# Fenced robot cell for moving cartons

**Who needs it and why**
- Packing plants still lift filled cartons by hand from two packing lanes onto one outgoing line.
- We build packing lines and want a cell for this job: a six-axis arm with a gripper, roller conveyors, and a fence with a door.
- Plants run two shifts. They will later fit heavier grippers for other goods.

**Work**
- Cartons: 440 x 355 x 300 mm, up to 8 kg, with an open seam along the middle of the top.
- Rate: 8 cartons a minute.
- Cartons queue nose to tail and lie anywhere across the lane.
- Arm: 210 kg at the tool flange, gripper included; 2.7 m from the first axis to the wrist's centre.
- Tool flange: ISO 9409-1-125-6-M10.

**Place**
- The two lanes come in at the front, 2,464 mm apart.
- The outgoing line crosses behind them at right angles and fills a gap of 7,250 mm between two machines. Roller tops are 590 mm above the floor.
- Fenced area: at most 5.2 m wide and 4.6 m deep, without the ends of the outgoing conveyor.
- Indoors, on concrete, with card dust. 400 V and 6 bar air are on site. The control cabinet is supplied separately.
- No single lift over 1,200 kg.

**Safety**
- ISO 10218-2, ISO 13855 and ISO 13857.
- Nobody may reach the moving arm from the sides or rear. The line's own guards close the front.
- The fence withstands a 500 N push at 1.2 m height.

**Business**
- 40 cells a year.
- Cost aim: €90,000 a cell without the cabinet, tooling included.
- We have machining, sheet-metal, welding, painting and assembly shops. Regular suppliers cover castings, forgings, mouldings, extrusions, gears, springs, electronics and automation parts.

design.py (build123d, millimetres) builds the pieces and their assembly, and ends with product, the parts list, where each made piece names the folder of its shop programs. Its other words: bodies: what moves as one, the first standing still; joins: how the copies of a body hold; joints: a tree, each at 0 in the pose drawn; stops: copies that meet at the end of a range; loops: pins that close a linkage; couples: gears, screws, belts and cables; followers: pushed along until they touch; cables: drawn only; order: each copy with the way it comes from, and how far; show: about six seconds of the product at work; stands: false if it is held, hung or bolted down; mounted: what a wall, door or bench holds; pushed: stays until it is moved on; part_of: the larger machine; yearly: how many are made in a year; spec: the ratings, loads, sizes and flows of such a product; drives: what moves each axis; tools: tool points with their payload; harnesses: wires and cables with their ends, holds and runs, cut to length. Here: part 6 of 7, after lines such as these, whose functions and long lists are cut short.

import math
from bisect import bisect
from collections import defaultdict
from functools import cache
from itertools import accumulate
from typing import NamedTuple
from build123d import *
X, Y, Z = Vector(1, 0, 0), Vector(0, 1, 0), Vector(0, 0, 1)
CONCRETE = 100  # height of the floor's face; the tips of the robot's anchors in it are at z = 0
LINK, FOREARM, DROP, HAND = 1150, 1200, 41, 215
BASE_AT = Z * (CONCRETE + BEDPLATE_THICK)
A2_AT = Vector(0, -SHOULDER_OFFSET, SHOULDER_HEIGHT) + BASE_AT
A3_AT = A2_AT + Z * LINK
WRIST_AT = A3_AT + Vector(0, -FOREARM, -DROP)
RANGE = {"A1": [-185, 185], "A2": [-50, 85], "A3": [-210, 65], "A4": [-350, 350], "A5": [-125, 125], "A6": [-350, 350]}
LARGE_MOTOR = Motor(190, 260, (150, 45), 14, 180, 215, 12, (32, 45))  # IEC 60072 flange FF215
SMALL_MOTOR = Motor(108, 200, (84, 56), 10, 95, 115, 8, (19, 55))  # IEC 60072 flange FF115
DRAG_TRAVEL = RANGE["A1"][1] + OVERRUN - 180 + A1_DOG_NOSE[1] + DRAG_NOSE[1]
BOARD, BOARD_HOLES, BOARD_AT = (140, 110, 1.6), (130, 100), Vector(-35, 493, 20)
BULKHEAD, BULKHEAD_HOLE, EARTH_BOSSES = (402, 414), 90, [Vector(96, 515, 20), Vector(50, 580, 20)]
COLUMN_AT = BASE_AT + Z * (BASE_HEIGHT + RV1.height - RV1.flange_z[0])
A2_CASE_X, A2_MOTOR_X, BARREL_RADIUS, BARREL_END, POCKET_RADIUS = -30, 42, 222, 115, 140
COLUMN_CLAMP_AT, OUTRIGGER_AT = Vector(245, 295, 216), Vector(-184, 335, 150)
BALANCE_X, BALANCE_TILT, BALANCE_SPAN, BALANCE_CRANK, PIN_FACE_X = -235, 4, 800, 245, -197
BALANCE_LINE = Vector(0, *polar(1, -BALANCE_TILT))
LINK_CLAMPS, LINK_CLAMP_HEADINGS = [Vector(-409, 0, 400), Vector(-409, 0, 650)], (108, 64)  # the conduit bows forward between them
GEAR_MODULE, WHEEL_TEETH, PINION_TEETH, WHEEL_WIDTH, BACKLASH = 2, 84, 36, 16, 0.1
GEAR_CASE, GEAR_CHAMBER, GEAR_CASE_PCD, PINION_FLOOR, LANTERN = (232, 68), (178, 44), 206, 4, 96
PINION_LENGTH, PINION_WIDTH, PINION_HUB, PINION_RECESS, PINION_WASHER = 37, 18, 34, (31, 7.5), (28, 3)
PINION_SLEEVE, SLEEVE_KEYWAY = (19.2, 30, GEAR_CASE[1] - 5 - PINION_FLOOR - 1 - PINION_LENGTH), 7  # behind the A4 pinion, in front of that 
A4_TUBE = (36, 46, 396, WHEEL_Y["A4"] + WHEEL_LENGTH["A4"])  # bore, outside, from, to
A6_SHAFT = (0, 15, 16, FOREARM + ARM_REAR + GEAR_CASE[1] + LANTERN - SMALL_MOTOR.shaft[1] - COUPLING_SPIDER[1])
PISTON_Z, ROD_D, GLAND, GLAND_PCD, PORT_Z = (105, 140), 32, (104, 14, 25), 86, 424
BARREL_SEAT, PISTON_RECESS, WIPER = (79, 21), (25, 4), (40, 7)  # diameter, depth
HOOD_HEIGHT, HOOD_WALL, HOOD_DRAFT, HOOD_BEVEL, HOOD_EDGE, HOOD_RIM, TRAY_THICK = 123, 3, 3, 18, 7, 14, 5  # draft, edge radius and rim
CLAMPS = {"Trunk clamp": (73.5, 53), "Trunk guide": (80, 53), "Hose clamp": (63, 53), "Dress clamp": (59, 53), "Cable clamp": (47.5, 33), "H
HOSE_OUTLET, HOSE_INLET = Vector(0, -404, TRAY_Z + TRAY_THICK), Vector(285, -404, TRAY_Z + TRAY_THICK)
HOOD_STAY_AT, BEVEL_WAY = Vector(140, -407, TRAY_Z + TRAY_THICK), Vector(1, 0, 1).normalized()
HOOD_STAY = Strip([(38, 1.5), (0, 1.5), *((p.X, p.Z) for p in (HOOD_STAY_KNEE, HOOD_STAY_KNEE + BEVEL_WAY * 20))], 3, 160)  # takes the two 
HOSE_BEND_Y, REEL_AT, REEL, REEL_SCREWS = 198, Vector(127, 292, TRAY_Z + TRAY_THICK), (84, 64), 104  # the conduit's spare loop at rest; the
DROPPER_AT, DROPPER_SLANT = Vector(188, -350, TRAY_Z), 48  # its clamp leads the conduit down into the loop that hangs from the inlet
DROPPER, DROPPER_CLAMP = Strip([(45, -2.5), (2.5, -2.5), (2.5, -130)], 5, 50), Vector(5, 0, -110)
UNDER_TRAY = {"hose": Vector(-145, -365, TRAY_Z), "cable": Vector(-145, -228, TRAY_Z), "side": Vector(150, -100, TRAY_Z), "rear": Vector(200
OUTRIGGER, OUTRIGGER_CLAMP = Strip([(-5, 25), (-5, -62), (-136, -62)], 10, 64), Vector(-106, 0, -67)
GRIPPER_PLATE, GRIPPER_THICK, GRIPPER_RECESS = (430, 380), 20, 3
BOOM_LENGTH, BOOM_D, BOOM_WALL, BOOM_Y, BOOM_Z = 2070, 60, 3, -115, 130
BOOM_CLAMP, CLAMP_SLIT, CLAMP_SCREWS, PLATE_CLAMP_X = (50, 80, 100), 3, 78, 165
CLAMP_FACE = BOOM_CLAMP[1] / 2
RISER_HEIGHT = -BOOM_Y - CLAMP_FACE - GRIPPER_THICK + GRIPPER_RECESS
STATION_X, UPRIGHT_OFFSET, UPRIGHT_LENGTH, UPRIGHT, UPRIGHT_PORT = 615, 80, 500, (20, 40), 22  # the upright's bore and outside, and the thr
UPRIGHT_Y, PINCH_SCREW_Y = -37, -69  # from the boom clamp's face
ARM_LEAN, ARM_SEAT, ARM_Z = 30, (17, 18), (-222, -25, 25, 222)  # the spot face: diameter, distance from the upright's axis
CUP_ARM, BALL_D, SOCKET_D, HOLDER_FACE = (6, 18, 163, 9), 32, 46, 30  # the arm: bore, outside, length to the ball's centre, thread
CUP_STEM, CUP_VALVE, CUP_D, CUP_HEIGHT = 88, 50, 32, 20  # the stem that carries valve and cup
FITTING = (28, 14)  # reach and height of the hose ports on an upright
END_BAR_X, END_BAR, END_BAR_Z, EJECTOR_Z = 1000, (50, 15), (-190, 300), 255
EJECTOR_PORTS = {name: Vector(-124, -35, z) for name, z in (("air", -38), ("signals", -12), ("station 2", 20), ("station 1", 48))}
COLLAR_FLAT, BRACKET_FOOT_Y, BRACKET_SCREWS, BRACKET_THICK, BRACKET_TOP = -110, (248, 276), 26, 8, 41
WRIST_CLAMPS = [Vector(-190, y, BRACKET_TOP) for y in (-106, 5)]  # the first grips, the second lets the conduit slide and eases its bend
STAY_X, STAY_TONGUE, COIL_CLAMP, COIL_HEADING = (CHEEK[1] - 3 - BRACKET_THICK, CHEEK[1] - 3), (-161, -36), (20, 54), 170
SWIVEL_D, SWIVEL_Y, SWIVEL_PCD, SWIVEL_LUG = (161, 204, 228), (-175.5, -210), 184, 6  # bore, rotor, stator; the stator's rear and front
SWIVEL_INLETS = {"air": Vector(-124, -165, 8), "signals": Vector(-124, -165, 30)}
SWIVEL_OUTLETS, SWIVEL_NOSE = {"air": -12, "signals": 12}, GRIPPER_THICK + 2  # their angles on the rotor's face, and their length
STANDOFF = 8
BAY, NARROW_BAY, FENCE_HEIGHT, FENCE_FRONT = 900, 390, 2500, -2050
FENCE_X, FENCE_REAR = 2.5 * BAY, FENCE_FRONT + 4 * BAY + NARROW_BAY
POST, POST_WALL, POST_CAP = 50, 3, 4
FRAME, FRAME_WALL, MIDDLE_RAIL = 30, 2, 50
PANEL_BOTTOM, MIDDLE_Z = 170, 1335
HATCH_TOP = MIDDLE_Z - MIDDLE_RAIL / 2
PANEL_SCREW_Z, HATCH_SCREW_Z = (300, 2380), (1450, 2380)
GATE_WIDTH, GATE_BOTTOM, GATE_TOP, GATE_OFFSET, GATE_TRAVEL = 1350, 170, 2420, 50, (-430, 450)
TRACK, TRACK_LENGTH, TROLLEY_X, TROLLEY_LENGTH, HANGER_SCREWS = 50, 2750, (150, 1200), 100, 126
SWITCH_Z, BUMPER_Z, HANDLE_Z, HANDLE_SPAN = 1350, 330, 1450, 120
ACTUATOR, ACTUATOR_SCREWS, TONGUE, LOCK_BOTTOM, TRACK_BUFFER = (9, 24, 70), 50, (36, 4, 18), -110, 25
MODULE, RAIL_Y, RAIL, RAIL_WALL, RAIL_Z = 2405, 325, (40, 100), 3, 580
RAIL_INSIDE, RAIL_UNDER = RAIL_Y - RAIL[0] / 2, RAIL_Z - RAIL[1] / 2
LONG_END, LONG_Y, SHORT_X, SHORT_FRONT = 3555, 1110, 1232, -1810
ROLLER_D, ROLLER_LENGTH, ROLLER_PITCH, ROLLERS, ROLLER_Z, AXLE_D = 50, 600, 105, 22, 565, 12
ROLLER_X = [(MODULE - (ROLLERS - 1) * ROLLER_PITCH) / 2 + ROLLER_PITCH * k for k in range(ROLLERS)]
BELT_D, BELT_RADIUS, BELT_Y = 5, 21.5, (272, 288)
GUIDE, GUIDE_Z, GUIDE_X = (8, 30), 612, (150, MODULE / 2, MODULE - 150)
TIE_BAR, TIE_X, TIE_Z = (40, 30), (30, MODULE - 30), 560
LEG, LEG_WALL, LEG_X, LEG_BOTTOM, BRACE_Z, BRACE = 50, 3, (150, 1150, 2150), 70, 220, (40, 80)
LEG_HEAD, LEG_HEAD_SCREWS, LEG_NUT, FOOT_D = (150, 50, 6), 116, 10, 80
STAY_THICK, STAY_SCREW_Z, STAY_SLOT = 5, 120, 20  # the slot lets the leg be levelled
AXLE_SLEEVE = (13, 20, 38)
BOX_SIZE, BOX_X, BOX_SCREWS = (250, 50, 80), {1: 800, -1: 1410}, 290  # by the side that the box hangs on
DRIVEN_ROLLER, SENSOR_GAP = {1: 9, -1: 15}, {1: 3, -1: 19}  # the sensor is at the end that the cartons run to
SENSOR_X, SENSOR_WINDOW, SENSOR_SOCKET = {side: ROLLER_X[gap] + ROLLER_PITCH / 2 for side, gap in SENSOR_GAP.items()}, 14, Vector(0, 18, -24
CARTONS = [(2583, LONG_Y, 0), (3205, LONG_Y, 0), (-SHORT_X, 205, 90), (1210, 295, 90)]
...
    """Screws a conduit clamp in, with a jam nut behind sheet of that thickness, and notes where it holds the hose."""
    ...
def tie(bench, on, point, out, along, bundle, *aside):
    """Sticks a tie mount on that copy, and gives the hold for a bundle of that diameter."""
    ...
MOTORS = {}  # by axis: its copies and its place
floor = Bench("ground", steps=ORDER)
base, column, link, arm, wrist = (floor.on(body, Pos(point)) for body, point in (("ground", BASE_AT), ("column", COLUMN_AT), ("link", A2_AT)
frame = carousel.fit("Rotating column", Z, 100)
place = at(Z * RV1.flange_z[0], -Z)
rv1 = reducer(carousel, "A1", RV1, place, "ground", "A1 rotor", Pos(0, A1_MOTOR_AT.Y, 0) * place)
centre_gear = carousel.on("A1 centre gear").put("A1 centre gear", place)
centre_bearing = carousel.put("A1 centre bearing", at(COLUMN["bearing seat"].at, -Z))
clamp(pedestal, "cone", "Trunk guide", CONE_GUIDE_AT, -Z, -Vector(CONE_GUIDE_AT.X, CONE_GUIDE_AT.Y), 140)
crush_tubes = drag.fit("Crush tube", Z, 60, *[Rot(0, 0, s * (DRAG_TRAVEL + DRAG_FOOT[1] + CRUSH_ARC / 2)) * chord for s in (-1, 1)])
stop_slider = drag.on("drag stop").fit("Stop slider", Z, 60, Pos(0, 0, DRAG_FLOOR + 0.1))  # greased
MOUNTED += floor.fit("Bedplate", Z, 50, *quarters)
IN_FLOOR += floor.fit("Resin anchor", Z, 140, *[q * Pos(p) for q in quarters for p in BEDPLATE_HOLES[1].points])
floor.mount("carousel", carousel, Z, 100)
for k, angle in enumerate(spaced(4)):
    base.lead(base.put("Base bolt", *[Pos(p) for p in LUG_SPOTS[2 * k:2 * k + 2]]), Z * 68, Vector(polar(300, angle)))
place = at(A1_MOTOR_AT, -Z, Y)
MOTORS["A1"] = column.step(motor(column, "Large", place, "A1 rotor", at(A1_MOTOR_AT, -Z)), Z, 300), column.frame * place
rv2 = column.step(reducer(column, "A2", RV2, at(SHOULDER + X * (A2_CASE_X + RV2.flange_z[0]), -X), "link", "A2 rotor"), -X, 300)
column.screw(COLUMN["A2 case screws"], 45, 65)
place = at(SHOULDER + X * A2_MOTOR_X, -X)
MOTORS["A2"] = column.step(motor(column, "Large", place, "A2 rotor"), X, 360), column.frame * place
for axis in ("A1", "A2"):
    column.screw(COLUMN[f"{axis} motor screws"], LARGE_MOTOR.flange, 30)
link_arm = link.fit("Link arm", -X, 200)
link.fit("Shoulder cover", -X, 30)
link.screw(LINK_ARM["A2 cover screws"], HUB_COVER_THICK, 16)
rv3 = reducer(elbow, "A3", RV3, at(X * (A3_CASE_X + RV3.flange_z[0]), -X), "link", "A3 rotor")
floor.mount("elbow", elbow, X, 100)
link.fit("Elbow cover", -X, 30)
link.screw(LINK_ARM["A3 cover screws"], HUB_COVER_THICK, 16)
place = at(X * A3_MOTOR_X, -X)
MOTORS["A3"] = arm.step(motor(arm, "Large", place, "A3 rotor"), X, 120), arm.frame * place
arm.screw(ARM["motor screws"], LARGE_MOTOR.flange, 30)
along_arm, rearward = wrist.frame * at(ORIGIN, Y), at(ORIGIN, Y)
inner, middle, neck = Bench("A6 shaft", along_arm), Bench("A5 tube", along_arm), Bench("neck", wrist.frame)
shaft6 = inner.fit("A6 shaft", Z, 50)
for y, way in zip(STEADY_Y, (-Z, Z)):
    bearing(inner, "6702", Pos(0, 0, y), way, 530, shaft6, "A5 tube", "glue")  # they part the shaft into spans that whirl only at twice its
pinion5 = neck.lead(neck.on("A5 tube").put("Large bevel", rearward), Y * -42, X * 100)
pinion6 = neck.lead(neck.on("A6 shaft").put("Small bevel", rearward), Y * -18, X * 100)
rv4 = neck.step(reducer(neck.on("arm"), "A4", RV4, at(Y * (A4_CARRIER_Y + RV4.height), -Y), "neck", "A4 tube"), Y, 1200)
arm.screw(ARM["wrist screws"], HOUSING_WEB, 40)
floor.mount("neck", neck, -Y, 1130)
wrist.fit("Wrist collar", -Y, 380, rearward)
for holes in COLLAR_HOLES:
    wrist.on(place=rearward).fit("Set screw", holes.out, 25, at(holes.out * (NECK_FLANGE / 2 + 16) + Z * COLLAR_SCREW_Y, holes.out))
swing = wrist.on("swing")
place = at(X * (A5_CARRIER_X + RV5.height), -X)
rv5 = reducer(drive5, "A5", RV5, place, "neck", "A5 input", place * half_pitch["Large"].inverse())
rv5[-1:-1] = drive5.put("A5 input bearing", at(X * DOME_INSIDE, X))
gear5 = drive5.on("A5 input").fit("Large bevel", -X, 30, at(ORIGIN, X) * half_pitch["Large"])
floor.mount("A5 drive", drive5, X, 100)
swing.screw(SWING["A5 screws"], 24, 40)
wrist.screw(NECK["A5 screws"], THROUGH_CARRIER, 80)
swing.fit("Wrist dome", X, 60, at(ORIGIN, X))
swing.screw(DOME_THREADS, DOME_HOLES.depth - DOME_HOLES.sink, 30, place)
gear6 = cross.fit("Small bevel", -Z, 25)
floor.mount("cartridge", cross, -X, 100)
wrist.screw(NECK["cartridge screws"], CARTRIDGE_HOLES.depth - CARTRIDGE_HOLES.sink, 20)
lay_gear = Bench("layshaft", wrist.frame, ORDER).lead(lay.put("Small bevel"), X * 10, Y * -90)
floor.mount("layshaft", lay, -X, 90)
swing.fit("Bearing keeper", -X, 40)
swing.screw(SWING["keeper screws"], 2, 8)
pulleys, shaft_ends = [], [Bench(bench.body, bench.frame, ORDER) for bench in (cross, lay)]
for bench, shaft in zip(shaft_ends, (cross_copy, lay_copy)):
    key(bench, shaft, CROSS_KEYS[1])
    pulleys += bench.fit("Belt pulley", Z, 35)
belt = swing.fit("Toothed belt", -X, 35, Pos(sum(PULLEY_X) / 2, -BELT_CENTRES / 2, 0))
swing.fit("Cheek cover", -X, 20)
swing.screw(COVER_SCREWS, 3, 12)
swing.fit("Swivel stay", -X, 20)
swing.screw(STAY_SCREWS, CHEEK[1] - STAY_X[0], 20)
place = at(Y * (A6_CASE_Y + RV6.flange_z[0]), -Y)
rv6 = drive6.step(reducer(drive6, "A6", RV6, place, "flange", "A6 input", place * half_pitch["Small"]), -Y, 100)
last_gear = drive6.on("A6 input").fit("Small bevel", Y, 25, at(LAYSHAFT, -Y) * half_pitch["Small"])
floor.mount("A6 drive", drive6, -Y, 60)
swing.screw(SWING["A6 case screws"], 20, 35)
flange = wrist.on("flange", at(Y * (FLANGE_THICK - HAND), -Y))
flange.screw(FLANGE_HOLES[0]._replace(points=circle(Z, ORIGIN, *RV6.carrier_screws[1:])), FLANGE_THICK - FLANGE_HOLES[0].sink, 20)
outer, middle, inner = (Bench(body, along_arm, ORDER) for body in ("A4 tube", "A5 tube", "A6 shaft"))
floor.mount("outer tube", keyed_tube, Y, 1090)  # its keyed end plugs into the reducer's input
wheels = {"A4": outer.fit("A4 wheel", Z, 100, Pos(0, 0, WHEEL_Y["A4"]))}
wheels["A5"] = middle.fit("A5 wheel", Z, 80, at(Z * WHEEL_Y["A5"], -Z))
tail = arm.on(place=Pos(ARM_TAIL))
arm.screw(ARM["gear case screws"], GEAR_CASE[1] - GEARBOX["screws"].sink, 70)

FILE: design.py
coupling = inner.fit("Shaft coupling", Z, 30, Pos(0, 0, A6_SHAFT[3]))
pinions, front, clamped = {}, PINION_FLOOR + 1, PINION_FLOOR + 1 + PINION_RECESS[1]
for axis, turn, stack in (("A4", -135, {"Pinion sleeve": front + PINION_LENGTH, "Motor pinion": front}), ("A5", -45, {"Motor pinion": front + PINION_SLEEVE[2], "Pinion sleeve": clamped})):
    bench, point, inward = Bench("arm", tail.frame), PINION_AT[axis], -PINION_AT[axis].normalized()
    place = at(point + GEAR_CASE_BACK, -Y) * Rot(0, 0, turn)
    MOTORS[axis] = bench.step(motor(bench, "Small", place, f"{axis} rotor", at(point + GEAR_CASE_BACK, -Y, inward)), Y, 50), tail.frame * place
    rotor = bench.on(f"{axis} rotor")
    pinions[axis] = {piece: rotor.fit(piece, -Y, 60, at(point + Y * y, Y, inward)) for piece, y in stack.items()}["Motor pinion"]
    rotor.fit("Pinion washer", -Y, 20, at(point + Y * clamped, -Y))
    rotor.fit("Pinion screw", -Y, 30, at(point + Y * (clamped - PINION_WASHER[1]), -Y))
    join("glue", pinions[axis], MOTORS[axis][0][-1:])
    floor.mount(f"{axis} motor", bench, Y, 90)
    tail.screw(GEARBOX[f"{axis} screws"], SMALL_MOTOR.flange, 25, travel=240)
tail.fit("Motor lantern", Y, 80, at(GEAR_CASE_BACK, Y))
place = at(GEAR_CASE_BACK + Y * LANTERN, -Y)
MOTORS["A6"] = tail.step(motor(tail, "Small", place * Rot(0, 0, -45), "A6 shaft", place), Y, 150), tail.frame * place * Rot(0, 0, -45)
join("clamp", shaft6 + MOTORS["A6"][0][-1:], coupling)  # one hub is clamped to the motor beforehand and plugs into the other; they are drawn as one
tail.screw(GEARBOX["A6 screws"], LANTERN + SMALL_MOTOR.flange, 120, travel=340)

# These input gears are bonded to their motors on the bench, and go in and out with them; the order lists them with their reducers
for axis, unit in (("A1", rv1), ("A2", rv2), ("A3", rv3)):
    join("glue", unit[-1:], MOTORS[axis][0][-1:])

# Counterbalance: pinned without pressure, then filled through one valve and bled through the other to 65 bar with the link arm upright, and let down the same way.
# That stores 0.23 l of oil against 1.5 l of gas at 55 bar. The stroke adds 0.6 l: 124 bar at the end of A2, 161 in a fast move, 185 when hot as well.
# The buffers of A2 are met at 267 mm of stroke; the gland allows 288.
PIVOT_AT, EYE_AT = (A2_AT + X * BALANCE_X + BALANCE_LINE * reach for reach in (BALANCE_SPAN, BALANCE_CRANK))
place = at(PIVOT_AT, -BALANCE_LINE, X)
cylinder, plunger = Bench("cylinder", place), Bench("rod", place)
barrel = cylinder.fit("Cylinder barrel", Z, 50)
join("weld", cylinder.fit("Cylinder head", Z, 30), barrel)  # MAG, an oil-tight 6 mm fillet; head and barrel are then honed right through, as one bore
cylinder.fit("Cylinder cap", -Z, 25)
plunger.fit("Piston rod", Z, 50)
plunger.fit("Stud seal", -Z, 40, Pos(0, 0, PISTON_Z[1] - PISTON_RECESS[1] / 2))
piston = plunger.fit("Piston", -Z, 40)
plunger.fit("Piston seal", -Z, 30, Pos(0, 0, PISTON_GROOVE[2]))
cylinder.mount("plunger", plunger, Z, 370)
packing = Bench("cylinder", place * Pos(HEAD_TOP))
gland = packing.fit("Gland", Z, 30)
packing.fit("Backup ring", -Z, 20, at(Z * GLAND_GROOVES[0][3], -Z))
packing.fit("Gland seal", -Z, 20, Pos(0, 0, GLAND_GROOVES[0][2] + 2))
packing.fit("Rod seal", Z, 30, at(Z * GLAND_GROOVES[1][3], -Z))
join("press", packing.fit("Rod wiper", Z, 20, Pos(0, 0, GLAND[1] - WIPER[1])), gland)
cylinder.mount("packing", packing, Z, 110)
cylinder.screw(CYLINDER_HEAD["gland screws"], GLAND[1], 30)
cylinder.fit("Rod end", -Z, 40)
cylinder.on("rod").fit("Rod end", Z, 40, at(Z * (BALANCE_SPAN - BALANCE_CRANK), -Z))
cylinder.fit("Accumulator", -Z, 20, *[at(p, -Z) for p in CYLINDER_HEAD["ports"].points])
for piece, port in (("Filling valve", "filler"), ("Filling valve", "bleeder"), ("Pressure gauge", "gauge"), ("Burst plug", "relief")):
    holes = CYLINDER_HEAD[port]
    cylinder.fit(piece, holes.out, 20, at(holes.points[0], holes.out))
pins = [floor.on(body, at(point + X * (PIN_FACE_X - BALANCE_X), -X)) for body, point in (("column", PIVOT_AT), ("link", EYE_AT))]
join("press", [copy for bench in pins for copy in bench.fit("Balancer pin", Z, 90)], frame + link_arm)
floor.mount("counterbalance", cylinder, -X, 200)
for bench in pins:
    bench.fit("Pin washer", Z, 20, Pos(PIN_HOLES.points[0]))
    bench.screw(PIN_HOLES, 3, 25)

# Junction box
rear_panel = Bench("ground", base.frame)
rear_panel.fit("Connector panel", Y, 30)
earth_screw = rear_panel.screw(EARTH_HOLE, 1, 6)
floor.mount("connector panel", rear_panel, Y, 30)
base.screw(BASE["panel screws"], PANEL_THICK, 12)
base.fit("Power socket", Y, 40, Pos(POWER_SOCKET_AT))
base.screw(POWER_SOCKET_HOLES, 4, 8)
for piece, point in zip(("Data socket", "Signal socket", "Air bulkhead"), PANEL_PORTS.points):
    base.fit(piece, Y, 20, at(point, Y))
base.fit("Bulkhead grommet", Y, 30, at(GROMMET_AT, Y))
base.fit("Earth washer", Z, 170, *[Pos(p) for p in EARTH_BOSSES])
earth_studs = base.screw(BASE["earth"], 1.7, 12, travel=170)

# Gripper
hand = wrist.on("flange", Pos(0, -HAND, 0))
swing.step(swing.put("Swivel stator") + wrist.on("flange").put("Swivel rotor"), -Y, 80)
swing.screw(TONGUE_HOLE, SWIVEL_LUG, 16)
hand.fit("Gripper plate", -Y, 40)
flange.screw(FLANGE_HOLES[1], GRIPPER_THICK - GRIPPER_RECESS, 30)
wrist.on("flange").screw(SWIVEL_THREADS, GRIPPER_THICK, 30)
plate_x = (-PLATE_CLAMP_X, PLATE_CLAMP_X)
UPRIGHTS = [(station + side * UPRIGHT_OFFSET, side) for station in (-STATION_X, STATION_X) for side in (-1, 1)]
for name, z in (("lower boom", -BOOM_Z), ("upper boom", BOOM_Z)):
    hand.fit("Clamp riser", -Y, 30, *[Pos(x, BOOM_Y + CLAMP_FACE, z) for x in plate_x])
    boom = Bench("flange", hand.frame * Pos(0, BOOM_Y, z))
    tube = boom.fit("Boom tube", Z, 100)
    boom_clamps = {x: boom.fit("Boom clamp", X * math.copysign(1, x), BOOM_LENGTH / 2 - abs(x) + 40, Pos(x, 0, 0))[0]
                   for x in sorted([*plate_x, *dict(UPRIGHTS), END_BAR_X], key=abs)}
    join("clamp", list(boom_clamps.values()), tube)
    for way in (X, -X):
        join("press", boom.fit("Boom cap", way, 20, at(way * (BOOM_LENGTH / 2), way)), tube)
    hand.mount(name, boom, -Y, 50)
hand.screw(Holes(-Y, [p - Y * GRIPPER_THICK for p in GRIPPER["clamps"].points], 8, GRIPPER_THICK), RISER_HEIGHT + BOOM_CLAMP[1], 150)
FITTINGS = []
for k, (x, side) in enumerate(UPRIGHTS):
    foot = Pos(x, BOOM_Y - CLAMP_FACE, 0)
    row = Bench("flange", hand.frame * foot * Rot(0, 90 - 90 * side, 0))
    upright, seats = row.on(place=Pos(0, UPRIGHT_Y, 0)), [Pos(0, 0, z) for z in (-BOOM_Z, BOOM_Z)]
    tube = upright.fit("Cup upright", -Y, 30, Rot(0, 0, -ARM_LEAN))
    join("clamp", [row.fit("Upright clamp", way, 180, seat)[0] for way, seat in zip((-Z, Z), seats)], tube)
    row.screw(UPRIGHT_CLAMP["pinch thread"], (BOOM_CLAMP[0] + CLAMP_SLIT) / 2, 45, *seats)
    hand.mount(f"upright {k + 1}", row, -Y, 30)
    row, upright = (floor.on("flange", bench.frame) for bench in (row, upright))
    row.screw(UPRIGHT_CLAMP["boom screws"], BOOM_CLAMP[1], 95, *seats)
    for z, reach in zip(ARM_Z, HOLDER_REACH):
        way, holder = BALL_AT.normalized(), at(BALL_AT + Z * z, -Y, reach.normalized())
        upright.step(upright.put("Cup arm", at(way * ARM_SEAT[1] + Z * z, way)) + upright.put("Long holder" if abs(z) > BOOM_Z else "Short holder", holder), way, 20)
        upright.step([upright.put(piece, holder * Pos(reach.length, 0, HOLDER_FACE + out))[0] for piece, out in (("Cup stem", 0), ("Cup valve", CUP_STEM), ("Suction cup", CUP_STEM + CUP_VALVE))], -Y, 20)
    hand.fit("Upright plug", -Z, 20, foot * at((0, UPRIGHT_Y, -UPRIGHT_LENGTH / 2), -Z))
    place = foot * Pos(0, UPRIGHT_Y, UPRIGHT_LENGTH / 2)
    FITTINGS.append((hand.fit("Station filter" if side > 0 else "Hose elbow", Z, 20, place)[0], seen(hand.frame * place, Z * FITTING[1])))
end_bar = hand.on(place=Pos(END_BAR_X, BOOM_Y + CLAMP_FACE, 0))
end_bar.fit("End bar", Y, 30)
end_bar.screw(END_BAR_HOLES[0], BOOM_CLAMP[1], 95)
end_bar.fit("Vacuum unit", -Y, 60, Pos(0, 0, EJECTOR_Z))
end_bar.screw(END_BAR_HOLES[1], 30, 40)
ejector = end_bar.frame * Pos(0, 0, EJECTOR_Z)

# The hose's way, from the base to the gripper
clamp(base, "base", "Trunk clamp", BASE["clamp"].points[0], Z, -Y, 170)
clamp(column, "column", "Trunk clamp", COLUMN_CLAMP_AT, Z, radial(Z, 100))
outrigger = column.on(place=Pos(OUTRIGGER_AT))
outrigger.fit("Hose outrigger", -X, 30)
column.screw(COLUMN["outrigger"], OUTRIGGER.thickness, 25)
clamp(outrigger, "outrigger", "Hose clamp", OUTRIGGER_CLAMP, -Z, radial(Z, 225))
for name, point, heading in zip(("link low", "link high"), LINK_CLAMPS, LINK_CLAMP_HEADINGS):
    clamp(link, name, "Hose clamp", point, -X, radial(X, heading))
arm.fit("Hose tray", Z, 30)
arm.screw(ARM["tray screws"], TRAY_THICK, 20)
clamp(arm, "outlet", "Hose guide", HOSE_OUTLET, Z, -Y, sheet=TRAY_THICK)
arm.fit("Hood stay", Z, 30, at(HOOD_STAY_AT, Z, Y))
arm.screw(TRAY_STAY_HOLES, HOOD_STAY.thickness, 8)
for name, kind, heading in (("hose", "Dress clamp", 4), ("cable", "Cable clamp", 12), ("side", "Cable clamp", 52), ("rear", "Cable clamp", 90)):
    clamp(arm, f"tray {name}", kind, UNDER_TRAY[name], -Z, radial(Z, heading), sheet=TRAY_THICK)
clamp(arm, "inlet", "Dress clamp", HOSE_INLET, Z, Y, sheet=TRAY_THICK)
dropper = arm.on(place=at(DROPPER_AT, Z, Y))
dropper.fit("Hose dropper", -Z, 20)
arm.screw(TRAY_DROPPER_HOLES, DROPPER.thickness, 10)
clamp(dropper, "dropper", "Dress clamp", DROPPER_CLAMP, X, -radial(X, DROPPER_SLANT), sheet=DROPPER.thickness)
arm.fit("Hose reel", Z, 30, Pos(REEL_AT))
arm.screw(REEL_HOLES, 5, 10)
clamp(swing, "coil", "Coil clamp", COIL_HOLE.points[0], -X, radial(X, COIL_HEADING))
wrist.fit("Hose bracket", -X, 30)
wrist.on(place=rearward).screw(COLLAR_THREADS, BRACKET_THICK, 25)
for name, kind, point in zip(("wrist", "bend limiter"), ("Dress clamp", "Trunk guide"), WRIST_CLAMPS):
    clamp(wrist, name, kind, point, Z, -Y)

# Axes, gear trains and ratings
CHAIN = ["ground", "column", "link", "arm", "neck", "swing", "flange"]
for k, (point, axis) in enumerate(((COLUMN_AT, Z), (A2_AT + X * -100, X), (A3_AT + X * -160, X), (WRIST_AT + Y * 310, Y), (WRIST_AT + X * 90, X), (WRIST_AT + Y * -170, Y))):
    hinge(f"A{k + 1}", CHAIN[k], point, axis, CHAIN[k + 1], range=RANGE[f"A{k + 1}"])
for name, on, point, axis in (("A1 rotor", "column", MOTORS["A1"][1].position, Z), ("A1 centre gear", "ground", COLUMN_AT, Z), ("A2 rotor", "column", A2_AT, X), ("A3 rotor", "arm", A3_AT, X),
                              ("A4 tube", "arm", WRIST_AT + Y * A4_TUBE[2], Y), ("A4 rotor", "arm", MOTORS["A4"][1].position, Y),
                              ("A5 input", "neck", WRIST_AT + X * 60, X), ("A5 tube", "neck", WRIST_AT + Y * 100, Y), ("A5 rotor", "arm", MOTORS["A5"][1].position, Y),
                              ("A6 input", "swing", WRIST_AT + Y * -150, Y), ("layshaft", "swing", WRIST_AT + LAYSHAFT + X * -50, X), ("cross shaft", "neck", WRIST_AT + X * -50, X),
                              ("A6 shaft", "neck", WRIST_AT + Y * 40, Y)):
    hinge(name, on, point, axis)
# The A5 train also turns with A4, and the A6 train with A4 and A5; a couple follows one joint only, and "with" names one
SPUR = WHEEL_TEETH / PINION_TEETH
gearing("A1 centre gear", "A1", -26, centre_gear + centre_bearing, unit=True)
gearing("A1 rotor", "A1 centre gear", -200 / 26, [rv1[-1], centre_gear[0]], unit=True)
for follows, drive, ratio, unit in (("A2 rotor", "A2", 235, rv2), ("A3 rotor", "A3", -220, rv3), ("A4 tube", "A4", 81, rv4), ("A5 input", "A5", -80, rv5), ("A6 input", "A6", 121, rv6)):
    gearing(follows, drive, ratio, [unit[-1], unit[-2]], unit=True)
gearing("A4 rotor", "A4 tube", -SPUR, pinions["A4"] + wheels["A4"])
gearing("A5 tube", "A5 input", -1, pinion5 + gear5)
gearing("A5 rotor", "A5 tube", -SPUR, pinions["A5"] + wheels["A5"])
gearing("layshaft", "A6 input", -1, lay_gear + last_gear)
COUPLES.append({"follows": "cross shaft", "drive": "layshaft", "between": pulleys, "belt": belt[0]})
gearing("A6 shaft", "cross shaft", 1, pinion6 + gear6)
# Rated is the lesser of the reducer's rating and 0.8 x motor torque x ratio. At full stretch and payload the counterbalance leaves A2 under 5000 of its 9000 N m.
for axis, rated, peak, speed, more in (("A1", 4900, 12000, 123, {}), ("A2", 6000, 17000, 115, {}), ("A3", 4900, 12000, 112, {}),
                                       ("A4", 1200, 3000, 179, {}), ("A5", 1200, 3000, 172, {"with": "A4"}), ("A6", 600, 1500, 219, {"with": "A4"})):
    DRIVES.append({"joint": axis, "by": [MOTORS[axis][0][1], MOTORS[axis][0][-1]], "rated": rated, "peak": peak, "speed": speed, "brake": True, **more})
hinge("cylinder", "column", PIVOT_AT, X)
JOINTS.append({"name": "stroke", "type": "slide", "on": "cylinder", "moves": "rod", "at": PIVOT_AT - BALANCE_LINE * HEAD_TOP.Z, "axis": -BALANCE_LINE})
LOOPS.append({"between": ["rod", "link"], "at": EYE_AT, "axis": X})
hinge("drag stop", "ground", BASE_AT + DRAG_AT + Z * 12, Z, range=[-DRAG_TRAVEL, DRAG_TRAVEL])
STOPS.extend({"joint": "drag stop", "at": side * DRAG_TRAVEL, "between": stop_slider + [tube]} for side, tube in zip((-1, 1), crush_tubes))


# ---- Wiring of the robot. The controller's cabinet, with the servo amplifiers and the stop buttons that cut them, is left out.
# 400 V, 3 x 14 A (40 A peak, on the 40 A contacts 1 to 12) and 3 x 6 A (14 A peak, on the 16 A contacts 13 to 24): amplifiers > power socket > one screened cable to each motor, with its earth core
# Earth: the socket's leading contact > bare boss in the base frame; a strap bonds the connector panel. The motor cables' screens end on the plugs' shells.
# 24 V, 6 x 1 A: brake outputs > the power socket's 10 A contacts 25 to 36 > two cores of each motor cable; the brakes close without current
# 24 V, 0.3 A, and RS-485: cabinet > data socket > resolver board (5 V, 3.3 V) > one screened cable to each resolver
# 24 V, 0.3 A: digital outputs and inputs > signal socket > the swivel's slip ring > suction valve, blow-off valve and vacuum switch of each station
# Air, 6 bar: bulkhead > the swivel's rotary union > two ejectors, each > filter > the two uprights of its station > eight cups
posts = [Pos(p) for p in BASE["board screws"].points]
base.fit("Standoff", Z, 170, *posts)
board = base.lead(base.put("Resolver board", Pos(BOARD_AT + Z * STANDOFF)), Vector(-8, 0, 12), Z * 160)[0]
base.screw(STANDOFF_THREAD, BOARD[2], 6, *posts, travel=170)


def socket(copy, by, frame, point, out, **more):
    return {"on": copy, "by": by, "at": seen(frame, point), "out": aimed(frame, out), **more}


def conduit(bore, *via):
    return {"via": list(via), "cover": f"orange conduit {bore}"}


def cable(kind, d, start, end, cores, pins=None):
    """The cores lie on the pins in their order, unless the pins at the start are given."""
    return {"kind": kind, "d": d, "from": start, "to": end, "cores": [[net, str(pins[k] if pins else k + 1), str(k + 1), colour, amps] for k, (net, colour, amps) in enumerate(cores)]}


def tool_lines(start, end):
    """The gripper's air hose and signal cable, between the ends whose names begin so."""
    return [{"kind": "PU hose 10x7", "d": 10, "from": start + "air", "to": end + "air"},
            cable("8x0.25 robot cable", 6.3, start + "signals", end + "signals", [("SUCK 1", "white", 0.1), ("+24V IO", "brown", 0.1), ("BLOW 1", "green", 0.1), ("VACUUM 1", "yellow", 0.01),
                                                                                ("SUCK 2", "grey", 0.1), ("BLOW 2", "pink", 0.1), ("0V IO", "blue", 0.3), ("VACUUM 2", "red", 0.01)])]


POWER_PINS = {40: iter(range(1, 13)), 16: iter(range(13, 25)), 10: iter(range(25, 37))}  # the three modules of the power socket, by the amps of a contact
data_port, signal_port, air_port = (p - Y * 12 for p in PANEL_PORTS.points)
ends = {"power": socket("Connector panel-1", "heavy-duty 37", base.frame, POWER_SOCKET_AT - Y * 20, -Y, drawn="Power socket-1", row=Z, amps=16, mm2=6),
        "earth": socket(earth_studs[0], "ring M6", base.frame, EARTH_BOSSES[0] + Z * 0.7, Y, row=Z),
        "signals": socket("Connector panel-1", "M12 8", base.frame, signal_port, -Y, drawn="Signal socket-1"),
        "air": socket("Air bulkhead-1", "fitting", base.frame, air_port, -Y),
        "swivel signals": socket("Swivel stator-1", "M12 8", wrist.frame, SWIVEL_INLETS["signals"], Y),
        "swivel air": socket("Swivel stator-1", "fitting", wrist.frame, SWIVEL_INLETS["air"], Y)}
cables = tool_lines("", "swivel ")
for k, axis in enumerate(RANGE):
    (copies, place), large = MOTORS[axis], k < 3
    for name, by, (point, out) in zip(("motor", "resolver"), ("M23 6" if large else "M17 6", "M12 8"), motor_sockets(LARGE_MOTOR if large else SMALL_MOTOR)):
        ends[f"{axis} {name}"] = socket(copies[0], by, place, point, out, keyed="cut length and label")
    ends[f"J{k + 1}"] = {"board": board, "ref": f"J{k + 1}", "keyed": "cut length and label"}
    cores = [*((f"{phase}{k + 1}", colour, 14 if large else 6) for phase, colour in zip("UVW", ("brown", "black", "grey"))),
             ("PE", "green-yellow", 0), (f"BRAKE{k + 1}+", "red 1 mm2", 1), (f"BRAKE{k + 1}-", "blue 1 mm2", 1)]
    pins = [next(POWER_PINS[10 if net.startswith("BRAKE") else 40 if large else 16]) for net, _, _ in cores]
    cables.append(cable(f"6x{4 if large else 1} screened robot cable 600 V", 13 if large else 8.8, "power", f"{axis} motor", cores, pins))
    cores = zip((f"EXC{k + 1}", "GND", *(f"{winding}{k + 1}{leg}" for winding in ("SIN", "COS") for leg in "PN"), "SCREEN"), ("white", "brown", "green", "yellow", "grey", "pink", "drain"), [0.03] * 6 + [0])
    cables.append(cable("6x0.14 screened robot cable", 5, f"J{k + 1}", f"{axis} resolver", cores))
on_boom = lambda x, side, bundle: tie(hand, boom_clamps[x], (x, BOOM_Y + side * CLAMP_FACE / 2, BOOM_Z + BOOM_CLAMP[2] / 2), Z, X, bundle)
vacuum_ties = {f"tie {k + 1}": on_boom(x, -1, 8) for k, x in enumerate((*plate_x, UPRIGHTS[2][0]))}
holds = {**{name: hold for name, hold in CLAMPED.items() if name not in ("cone", "outlet", "bend limiter")}, "fan": {"at": (25, 560, 235), "along": -X}}
boom_ties = {"plate": tie(hand, boom_clamps[PLATE_CLAMP_X], (PLATE_CLAMP_X, BOOM_Y - CLAMP_FACE / 2, BOOM_Z - BOOM_CLAMP[2] / 2), -Z, X, 16),
             "boom 1": on_boom(UPRIGHTS[2][0], 1, 16), "boom 2": on_boom(UPRIGHTS[3][0], 1, 16)}
LAID_AFTER = boom_ties["boom 2"]["tie"]
# The robot cables are made for 360 degrees of twist a metre. Through A1 they lie greased in a conduit that they fill to about a third and that turns in its clamps and its guide,
# so they turn in the bends too, and the whole run shares the twist: 135 degrees a metre.
A1_UPRIGHT = (265, 530, 795)  # heights at which the fitter leads the conduit along the axis
# The loop in the hose box holds 1000 mm to spare, of which 350 degrees of A4 draw out 750; the reel's rope, slung round the loop's bend, takes them back.
HOSE_BEND = A3_AT + Vector((HOSE_INLET.X + HOSE_OUTLET.X) / 2, HOSE_BEND_Y, HOSE_OUTLET.Z + CLAMPS["Hose guide"][1])
REEL_NOSE = A3_AT + REEL_AT + Vector(0, -REEL[0] / 2 - 4, CLAMPS["Hose guide"][1])
REEL_SLING = [["arm", HOSE_BEND + radial(X, a) * (CLAMPS["Dress clamp"][0] / 2 + 1), radial(X, a + 90)] for a in (90, 180, 270)]
REEL_ROPE = {"d": 2, "finish": "steel", "through": [["arm", REEL_NOSE, -Y], *REEL_SLING, ["arm", REEL_NOSE, Y]]}

# The conduit forks at "link high" in a Y-piece that isn't drawn
runs = [["power", 180, "base"], ["power", 135, "earth"], ["signals", 265, "base"], ["air", 195, "base"], ["base", 140, (78, 520, 212), "fan"],
        *(["fan", length, f"J{k + 1}"] for k, length in enumerate((160, 140, 115, 100, 90, 80))),
        conduit(56, "base", 1370, (80, 380, 198), CLAMPED["cone"]["at"], (25, 80, 185), *(Z * z for z in A1_UPRIGHT), (75, 22, 885), (180, 130, 835), "column"),
        *(["column", length, (262, 390, z), (190, 450, z), (122, 380, z), f"A1 {name}"] for name, length, z in (("motor", 470, 750), ("resolver", 500, 775))),
        *(["column", length, (280, 400, 715), (270, 455, 655), (242, 390, 612), (238, 300, 612), (225, 0, 620), (x, -170, 688), f"A2 {name}"]
          for name, length, x in (("motor", 1040, A2_MOTOR_X + 124), ("resolver", 1055, A2_MOTOR_X + 160))),
        conduit(48, "column", 770, (205, 395, 680), (100, 445, 570), (-100, 425, 505), "outrigger"),
        conduit(48, "outrigger", 1220, (-420, 120, 490), (-452, -90, 570), (-456, -240, 750), (-462, -300, 1000), "link low", 257, "link high"),
        conduit(45, "link high", 1270, (-500, -290, 1750), (-560, -400, 1980), (-520, -620, 2080), (-350, -740, 2070), "tray hose"),
        conduit(45, "tray hose", 372, (0, -692, 2058), (110, -665, 2050), "dropper", 675, (280, -690, 1890), (300, -820, 1930), (288, -890, 2040), (285, -850, 2135), "inlet"),
        conduit(45, "inlet", 2350, *(HOSE_BEND + Vector(x, -y) for x, y in ((158, 400), (163, 170), (113, 48), (0, 0), (-113, 48), (-163, 170), (-158, 400))),
                *(CLAMPED["outlet"]["at"] + Y * y for y in (80, 0, -80, -160)), (-95, -1260, 2082), CLAMPED["bend limiter"]["at"], "wrist"),
        {"via": ["wrist", 650, *(WRIST_AT + p for p in ((-186, -170, 65), (-180, -188, 5), (-170, -145, -80), (-158, -60, -115), (-145, 50, -75), (-132, 85, 10))), "coil"], "cover": "orange spiral"},
        ["coil", 148, "swivel signals"], ["coil", 196, "swivel air"],
        conduit(36, "link high", 990, (-470, -290, 1720), (-490, -380, 1940), (-420, -530, 2070), (-290, -610, 2080), "tray cable"),
        conduit(36, "tray cable", 328, (20, -540, 2068), "tray side", 312, (195, -300, 2071), "tray rear"),
        *(["tray rear", length, (x, -30, 2030), (x, 0, 1920), (x, -110, 1840), f"A3 {name}"] for name, length, x in (("motor", 595, 195), ("resolver", 625, 222))),
        *(["tray rear", length, (190, -30, 2020), (160, y - 40, 1900), (70, y - 10, 1825), (-45, y, 1825), f"A4 {name}"] for name, length, y in (("motor", 620, 44), ("resolver", 640, 70))),
        *(["tray rear", length + more, f"{axis} {name}"] for axis, length in (("A5", 255), ("A6", 385)) for name, more in (("motor", 0), ("resolver", 25)))]
HARNESSES.append({"name": "Cable set", "after": LAID_AFTER, "ends": ends, "holds": holds, "runs": runs, "cables": cables,
                  "wires": [["PE", "power.PE", "earth.1", "4 mm2 green-yellow"]]})
TOOL_PLUGS = {"air": "fitting", "signals": "M12 8"}
ends = {**{f"swivel {line}": socket("Swivel rotor-1", by, wrist.frame, circle(Y, SWIVEL_FACE - Y * SWIVEL_NOSE, SWIVEL_PCD, [SWIVEL_OUTLETS[line]])[0], -Y) for line, by in TOOL_PLUGS.items()},
        **{f"ejector {line}": socket("Vacuum unit-1", by, ejector, EJECTOR_PORTS[line], -X) for line, by in TOOL_PLUGS.items()}}
HARNESSES.append({"name": "Gripper lines", "after": LAID_AFTER, "ends": ends, "holds": boom_ties, "cables": tool_lines("swivel ", "ejector "),
                  "runs": [["swivel air", 195, "plate"], ["swivel signals", 140, "plate"], ["plate", 440, (290, -1860, 1985), (380, -1830, 2050), "boom 1", 161, "boom 2"],
                           ["boom 2", 165, "ejector signals"], ["boom 2", 198, "ejector air"]]})
HARNESSES.append({"name": "Earth strap", "after": LAID_AFTER, "runs": [["frame", 130, "panel"]], "wires": [["PE", "frame.1", "panel.1", "4 mm2 green-yellow"]],
                  "ends": {"frame": socket(earth_studs[1], "ring M6", base.frame, EARTH_BOSSES[1] + Z * 0.7, -X, row=Z),
                           "panel": socket(earth_screw[0], "ring M5", base.frame, EARTH_HOLE.points[0], -X, row=-Y)}})
HARNESSES.append({"name": "Data lead", "after": LAID_AFTER,
                  "ends": {"J7": {"board": board, "ref": "J7"}, "data": socket("Connector panel-1", "M23 6", base.frame, data_port, -Y, drawn="Data socket-1")},
                  "runs": [{"via": ["J7", 200, "data"], "cover": "twisted"}],
                  "wires": [[net, f"J7.{k + 1}", f"data.{k + 1}", f"AWG22 {colour}", 0.3] for k, (net, colour) in enumerate((("+24V", "red"), ("GND", "blue"), ("BUS_A", "white"), ("BUS_B", "green")))]})
outlet = lambda station: socket("Vacuum unit-1", "fitting", ejector, EJECTOR_PORTS[f"station {station}"], -X)
branch = lambda k, way: socket(FITTINGS[k][0], "fitting", Pos(FITTINGS[k][1]), way * FITTING[0], way)
for k, (feed, via) in enumerate(((outlet(1), [192]), (branch(3, -X), [105]), (outlet(2), [365, "tie 3", 371, "tie 2", 331, "tie 1", 370]), (branch(1, -X), [105]))):
    HARNESSES.append({"name": f"Vacuum hose {k + 1}", "after": LAID_AFTER, "ends": {"in": feed, "out": branch(3 - k, X)},
                      "holds": vacuum_ties if "tie 1" in via else {}, "runs": [["in", *via, "out"]], "cables": [{"kind": "PU hose 8x6", "d": 8, "from": "in", "to": "out"}]})


# Lid and hood go on over the wiring
base.fit("Junction lid", Z, 30)
base.screw(BASE["hatch screws"], LID_THICK, 12)
arm.fit("Hose hood", Z, 160)
for holes in (HOOD_HOLES, BEVEL_HOLES):
    arm.screw(holes, HOOD_WALL, 8)


# ---- Conveyors


def rivet_nuts(bench, tube, patterns, place=Location()):
    for holes in (h for h in patterns if h.kind == "nut" and h.points):
        join("crimp", bench.on(place=place).fit(f"Rivet nut M{holes.size}", holes.out, 20, *[at(p, holes.out) for p in holes.points]), [tube])


def leg_frame(bench, name, x, turn):
    """Two legs and a brace, welded; the feet are screwed in afterwards."""
    frame, sides = Bench("ground", bench.frame * Pos(x, 0, 0)), (RAIL_Y, -RAIL_Y)
    brace = frame.fit("Leg brace", Z, 100, Pos(0, LEG / 2 - RAIL_Y, BRACE_Z))
    legs = frame.fit("Leg", X, 100, *[Pos(0, y, LEG_BOTTOM) * turn for y in sides])
    join("weld", legs, brace)
    join("weld", frame.fit("Leg head", Z, 30, *[Pos(0, y, RAIL_UNDER - LEG_HEAD[2]) for y in sides]), legs)
    join("weld", frame.fit("Leg sole", -Z, 30, *[Pos(0, y, LEG_BOTTOM - LEG_NUT) for y in sides]), legs)
    for leg, y in zip(legs, sides):
        rivet_nuts(frame, leg, [LEG_HOLES], Pos(0, y, LEG_BOTTOM) * turn)
    MOUNTED.extend(frame.fit("Levelling foot", -Z, 60, *[Pos(0, y, 0) for y in sides]))  # they only stand on the floor; the stays hold them down
    bench.mount(name, frame, -Z, 50)


def side_rail(bench, side, nuts, way, travel):
    """A rail with these of its rivet nuts."""
    rail = Bench("ground", bench.frame * Pos(0, side * RAIL_Y, RAIL_Z))
    tube = rail.fit("Left rail" if side > 0 else "Right rail", Z, 100)[0]
    rivet_nuts(rail, tube, [rail_holes(side)[use] for use in nuts])
    bench.mount(tube.lower(), rail, way, travel)
    return tube


def conveyor(number, frame, side):
    """One module; "side" is the rail that carries the controller."""
    bench, rail = Bench("ground", frame), {s: Pos(0, s * RAIL_Y, RAIL_Z) for s in (1, -1)}
    flip, driven = Rot(0, 0, 90 - 90 * side), DRIVEN_ROLLER[side]
    tubes = {side: side_rail(bench, side, ("guide", "legs", "sensor", "box"), Z, 100)}
    bench.fit("Carton sensor", Y * side, 30, Pos(SENSOR_X[side], side * (RAIL_INSIDE + RAIL[0]), GUIDE_Z) * flip)
    bench.screw(rail_holes(side)["sensor"], 6, 16, rail[side])
    joints, shells, axles = [f"conveyor {number}" if k == driven else f"roller {number}/{k + 1}" for k in range(ROLLERS)], [], []
    for k, x in enumerate(ROLLER_X):
        place = Pos(x, 0, ROLLER_Z)
        shells += bench.on(joints[k]).put("Motor roller" if k == driven else "Roller", place * flip)
        axles += bench.put("Roller motor", place * flip) if k == driven else bench.put("Roller axle", place)
        bench.step([axles[k], shells[k]], Y * -side, 70)
        hinge(joints[k], "ground", seen(frame, place.position), aimed(frame, Y))
    belts = bench.put("Round belt", *[Pos(x + ROLLER_PITCH / 2, side * BELT_Y[k % 2], ROLLER_Z) for k, x in enumerate(ROLLER_X[:-1])])
    bench.steps.append({"put": belts, "in_place": "wound"})  # endless: each is stretched over its two rollers as they go in
    for k in [*range(driven + 1, ROLLERS), *range(driven - 1, -1, -1)]:
        before = k - 1 if k > driven else k + 1
        COUPLES.append({"follows": joints[k], "drive": joints[before], "between": [shells[k], shells[before]], "belt": belts[min(k, before)]})
    DRIVES.append({"joint": joints[driven], "by": [axles[driven], shells[driven]], "rated": 2.1, "peak": 5, "speed": 1000})
    bench.fit("Tie bar", Z, 100, *[Pos(x, 0, TIE_Z) for x in TIE_X])
    tubes[-side] = side_rail(bench, -side, ("guide", "legs"), Y * -side, 40)
    for holes in TIE_HOLES:
        bench.screw(holes, RAIL_WALL, 20, *[Pos(x, 0, TIE_Z) for x in TIE_X], travel=65)
    if side < 0:
        bench.fit("Carton stop", Z, 60, Pos(TIE_X[1], 0, TIE_TOP))
        bench.screw(TIE_STOP_HOLES, CARTON_STOP.thickness, 20, Pos(TIE_X[1], 0, TIE_Z))
    for piece, reach in (("Axle sleeve", RAIL_WALL), ("Axle nut", RAIL_WALL + AXLE_SLEEVE[2])):
        bench.fit(piece, Y * side, 60, at((ROLLER_X[driven], side * (RAIL_INSIDE + reach), ROLLER_Z), Y * side))
    for s in (1, -1):
        bench.fit("Side guide", Z, 50, Pos(0, s * (RAIL_INSIDE - GUIDE[0] / 2), GUIDE_Z) * Rot(90 + 90 * s, 0, 0))
        bench.screw(rail_holes(s)["guide"], GUIDE[0] - GUIDE_HOLES.sink, 16, rail[s], travel=60)
    for k, x in enumerate(LEG_X):
        leg_frame(bench, f"legs {number}/{k + 1}", x, flip)
    bench.screw(rail_holes(1)["legs"], LEG_HEAD[2], 20, *rail.values())
    box_at = Vector(BOX_X[side], side * RAIL_Y, RAIL_UNDER)
    bench.fit("Zone controller", -Z, 50, Pos(box_at))
    bench.screw(rail_holes(side)["box"], 6, 20, rail[side])
    for x, way, free in ((0, -X, number in (1, 4, 5)), (MODULE, X, number in (3, 4, 5))):
        if free:
            caps = bench.fit("Rail cap", way, 30, *[Pos(x, s * RAIL_Y, RAIL_Z) * Rot(0, 0, 90 - 90 * way.X) for s in (1, -1)])
            join("press", caps, [tubes[1], tubes[-1]])
    floor = Bench("ground", frame, ORDER)
    floor.mount(f"module {number}", bench, Z, 700)
    feet = [Pos(x, s * RAIL_Y, 0) * flip for x in LEG_X for s in (1, -1)]
    MOUNTED.extend(floor.fit("Floor stay", X * -side, 50, *feet))
    floor.screw(LEG_HOLES, STAY_THICK, 20, *[p * Pos(0, 0, LEG_BOTTOM) for p in feet], travel=120)
    IN_FLOOR.extend(floor.fit("Floor anchor", Z, 125, *[p * Pos(STAY_HOLES[1].points[0]) for p in feet]))


MODULE_FRAMES = [*[(Pos(LONG_END - k * MODULE, LONG_Y, CONCRETE) * Rot(0, 0, 180), 1) for k in range(3)], *[(Pos(x, SHORT_FRONT, CONCRETE) * Rot(0, 0, 90), -1) for x in (-SHORT_X, SHORT_X)]]
for k, module in enumerate(MODULE_FRAMES):
    conveyor(k + 1, *module)
for k, ((x, y, turn), way) in enumerate(zip(CARTONS, (X, X, Y, Z))):
    name, point = f"carton {k + 1}", Vector(x, y, CONCRETE + ROLLER_Z + ROLLER_D / 2)
    Bench(name, steps=ORDER).fit("Carton", Z, 60, Pos(point) * Rot(0, 0, turn))
    path = ({"type": "turn-slide", "at": Z * point.Z, "range": {"slide": [0, LIFT], "turn": [0, 90]}, "after": {f"{name}.slide": LIFT}} if way is Z else
            {"type": "slide", "at": point, "range": [0, FEED]})
    JOINTS.append({"name": name, "on": "ground", "moves": name, "axis": way, "loose": True, **path})

# ---- Fence. A light curtain guards each of the two hatches. The front, where the short conveyors come in, is open: the line's guarding must close it.


def post(piece, place, *patterns):
    """It has rivet nuts for these patterns, and wherever a panel meets it."""
    bench, floor = Bench("ground", place), Bench("ground", place, ORDER)
    foot = bench.fit("Post foot", Z, 20, Rot(0, 0, 90))
    tube = bench.fit(piece, Z, 50)
    join("weld", tube, foot)
    for way in [-Y] if SHOE_HOLES in patterns else [-Y, Y]:  # the gate's shoe takes the place of an outer gusset
        join("weld", tube + foot, bench.fit("Post gusset", way, 60, Rot(0, 0, 90 - 90 * way.Y)))
    rivet_nuts(bench, tube[0], [*patterns, *(h._replace(points=[p for p in h.points if seen(place, p) in PANEL_SCREWS]) for h in POST_HOLES)])
    join("press", bench.fit("Post cap", Z, 30, Pos(0, 0, FENCE_HEIGHT - POST_CAP)), tube)
    floor.mount(tube[0].lower(), bench, Z, 100)
    MOUNTED.extend(foot)
    IN_FLOOR.extend(floor.fit("Floor anchor", Z, 125, *[Rot(0, 0, 90) * Pos(p) for p in FOOT_PLATE_HOLES.points]))
    return tube[0]


def panel_frame(bench, width, low, high, stile, rails, mesh):
    """Two stiles and their rails, MIG-welded, with the mesh spot-welded to the outer face."""
    stiles = bench.fit(stile, Y, 50, Pos(FRAME / 2, 0, low), Pos(width - FRAME / 2, 0, low) * Rot(0, 0, 180))
    for piece, z in rails:
        join("weld", stiles, bench.fit(piece, Y, 50, Pos(FRAME, 0, z)))
    join("weld", stiles, bench.fit(mesh, Y, 30, Pos(width / 2, FRAME / 2, (low + high) / 2)))
    join("press", bench.fit("Stile cap", Z, 20, *[Pos(x, 0, high) for x in (FRAME / 2, width - FRAME / 2)]), stiles)
    return stiles


def panel_screws(kind):
    bay, heights = NARROW_BAY if kind == "narrow" else BAY, HATCH_SCREW_Z if kind == "hatch" else PANEL_SCREW_Z
    return [Holes(way, [Vector(x, 0, z) for z in heights], 6, POST_WALL, "nut") for x, way in ((POST / 2, X), (bay - POST / 2, -X))]


def panel(place, kind):
    """The panel from the post at "place" along its x axis; its y axis points out of the cell."""
    top, bottom = FENCE_HEIGHT - FRAME / 2, PANEL_BOTTOM + FRAME / 2
    bay, low, stile, rails, mesh = {
        "full": (BAY, PANEL_BOTTOM, "Stile", [("Panel rail", bottom), ("Middle rail", MIDDLE_Z), ("Panel rail", top)], "Mesh"),
        "hatch": (BAY, HATCH_TOP, "Hatch stile", [("Middle rail", MIDDLE_Z), ("Panel rail", top)], "Hatch mesh"),
        "narrow": (NARROW_BAY, PANEL_BOTTOM, "Stile", [("Narrow rail", bottom), ("Narrow middle rail", MIDDLE_Z), ("Narrow rail", top)], "Narrow mesh")}[kind]
    bench, floor = Bench("ground", place * Pos(POST / 2, 0, 0)), Bench("ground", place, ORDER)
    stiles = panel_frame(bench, bay - POST, low, FENCE_HEIGHT, stile, rails, mesh)
    floor.mount(f"panel at {stiles[0].lower()}", bench, Y, 80)
    for holes in panel_screws(kind):
        floor.screw(holes, FRAME_WALL, 16, travel=50, aside=Y * -100)


SIDE_Y = [*(FENCE_FRONT + BAY * k for k in range(5)), FENCE_REAR]
REAR_POSTS = [Pos(BAY * k - FENCE_X, FENCE_REAR, CONCRETE) for k in range(6)]
PANELS = [(place, "full") for place in REAR_POSTS[:2] + REAR_POSTS[3:-1]]  # the middle bay is the doorway
for front, rear, kind in zip(SIDE_Y, SIDE_Y[1:], ("full", "full", "full", "hatch", "narrow")):
    PANELS += [(Pos(-FENCE_X, front, CONCRETE) * Rot(0, 0, 90), kind), (Pos(FENCE_X, rear, CONCRETE) * Rot(0, 0, -90), kind)]
PANEL_SCREWS = [seen(place, p) for place, kind in PANELS for holes in panel_screws(kind) for p in holes.points]
GATE_FITTINGS = [("Gate switch", SWITCH_Z, SWITCH_HOLES, [2]), ("Gate bumper", BUMPER_Z, BUMPER_HOLES, [2]), ("Gate shoe", GATE_BOTTOM, SHOE_HOLES, [3])]  # with their posts
for k, place in enumerate(REAR_POSTS):
    if k < 2:
        post("Post", place)
    else:
        post("Gate post", place, TRACK_HOLES, *(holes for *_, holes, posts in GATE_FITTINGS if k in posts))
HATCH_POSTS = {}  # by copy: its place, with y out of the cell, and the way along x that its hatch lies
for y in SIDE_Y[:-1]:
    for side in (-1, 1):
        place = Pos(side * FENCE_X, y, CONCRETE) * Rot(0, 0, -90 * side)
        if abs(y - LONG_Y) < BAY:  # turned round, so that its spare holes look outward
            HATCH_POSTS[post("Post", place * Rot(0, 0, 180), CURTAIN_HOLES, SHADOW_HOLES)] = place, side if y > LONG_Y else -side
        else:
            post("Post", place)
for place, kind in PANELS:
    panel(place, kind)

# ---- Sliding gate

gate, floor = Bench("gate", Pos(0, FENCE_REAR + GATE_OFFSET, CONCRETE)), Bench("ground", steps=ORDER)
stiles = panel_frame(gate, GATE_WIDTH, GATE_BOTTOM, GATE_TOP, "Gate stile", [("Gate rail", GATE_BOTTOM + FRAME / 2), ("Gate rail", MIDDLE_Z), ("Gate head", GATE_TOP - FRAME / 2)], "Gate mesh")
closing_edge, head, handle = Pos(FRAME / 2, 0, GATE_BOTTOM), Pos(FRAME, 0, GATE_TOP - FRAME / 2), Pos(FRAME / 2, FRAME / 2, HANDLE_Z)
rivet_nuts(gate, stiles[0], [ACTUATOR_HOLES], closing_edge)
rivet_nuts(gate, "Gate head-1", [HANGER_HOLES], head)
gate.fit("Switch actuator", -X, 20, Pos(0, 0, SWITCH_Z))
gate.screw(ACTUATOR_HOLES, 5, 16, closing_edge)
gate.fit("Gate handle", Y, 30, handle)
gate.screw(HANDLE_HOLES, FRAME_WALL, 12, handle, travel=50)
gate.fit("Gate trolley", Z, 30, *[Pos(x, 0, FENCE_HEIGHT - TRACK / 2) for x in TROLLEY_X])
gate.screw(HANGER_HOLES, 6, 20, head)
track_at = gate.frame * Pos(0, 0, FENCE_HEIGHT - TRACK / 2)
floor.step(floor.put("Gate track", track_at) + floor.put("Track buffer", track_at * at(X * (TROLLEY_X[1] + TROLLEY_LENGTH / 2 + GATE_TRAVEL[1]), X)), Y, 60)
floor.screw(TRACK_HOLES, 3, 16, *REAR_POSTS[2:])
floor.mount("gate leaf", gate, X, 2400)  # the track's far stop is clamped in afterwards; it is drawn as part of the track
for piece, z, holes, posts in GATE_FITTINGS:
    places = [REAR_POSTS[k] * Pos(0, POST / 2, z) for k in posts]
    button = floor.put("Stop button", places[0] * at((-7, 40, LOCK_BOTTOM + 20), Y)) if piece == "Gate switch" else []
    floor.step(floor.put(piece, *places) + button, -Z, 40)
    floor.screw(holes, 30, 45, *[REAR_POSTS[k] for k in posts])
JOINTS.append({"name": "gate", "type": "slide", "on": "ground", "moves": "gate", "at": seen(gate.frame, (GATE_WIDTH / 2, 0, FENCE_HEIGHT - TRACK / 2)), "axis": X, "range": GATE_TRAVEL})
STOPS.extend({"joint": "gate", "at": end, "between": pair} for end, pair in zip(GATE_TRAVEL, ([stiles[0], "Gate bumper-1"], ["Gate trolley-2", "Track buffer-1"])))
GATE_SHUT = {"gate": GATE_TRAVEL[0]}
CONVEYING = {**{f"conveyor {k + 1}": -side * round(math.degrees(2 * FEED / ROLLER_D)) for k, (_, side) in enumerate(MODULE_FRAMES[:4])}, **{f"carton {k}": FEED for k in (1, 2, 3)}}

# ---- Light curtains
# The beams cross each hatch over and under the conveyor. Those that meet the rails are blanked, and must stay dark; under the rails two may be dark, for the conveyor's leads.
# While the conveyor runs, the receiver knows a carton by its square outline and mutes only the beams that it covers, for 2 s at most. Anything else stops the cell.
# The controller's safe zones keep arm, gripper and load 600 from the beams (ISO 13855) and 850 from the blanked band (ISO 13857).
CURTAINS = {}  # by post
for name, (place, way) in HATCH_POSTS.items():
    guard, turned_post = Bench("ground", place * Pos(0, POST / 2, 0), ORDER), Rot(0, 0, 180) * Pos(0, POST / 2, 0)
    overhang = abs(place.position.Y - LONG_Y) - RAIL_Y - RAIL[0] / 2 - SHADOW_GAP
    guard.fit("Shadow plate", Z, 120, at((way * overhang, 0, RAIL_Z), Y, X * way))
    guard.screw(SHADOW_HOLES, SHADOW_PLATE[2], 16, turned_post)
    CURTAINS[name] = guard.fit("Light curtain sender" if way > 0 else "Light curtain receiver", Y, 50)[0]
    guard.screw(CURTAIN_HOLES, CURTAIN_BRACKET[1], 20, turned_post)
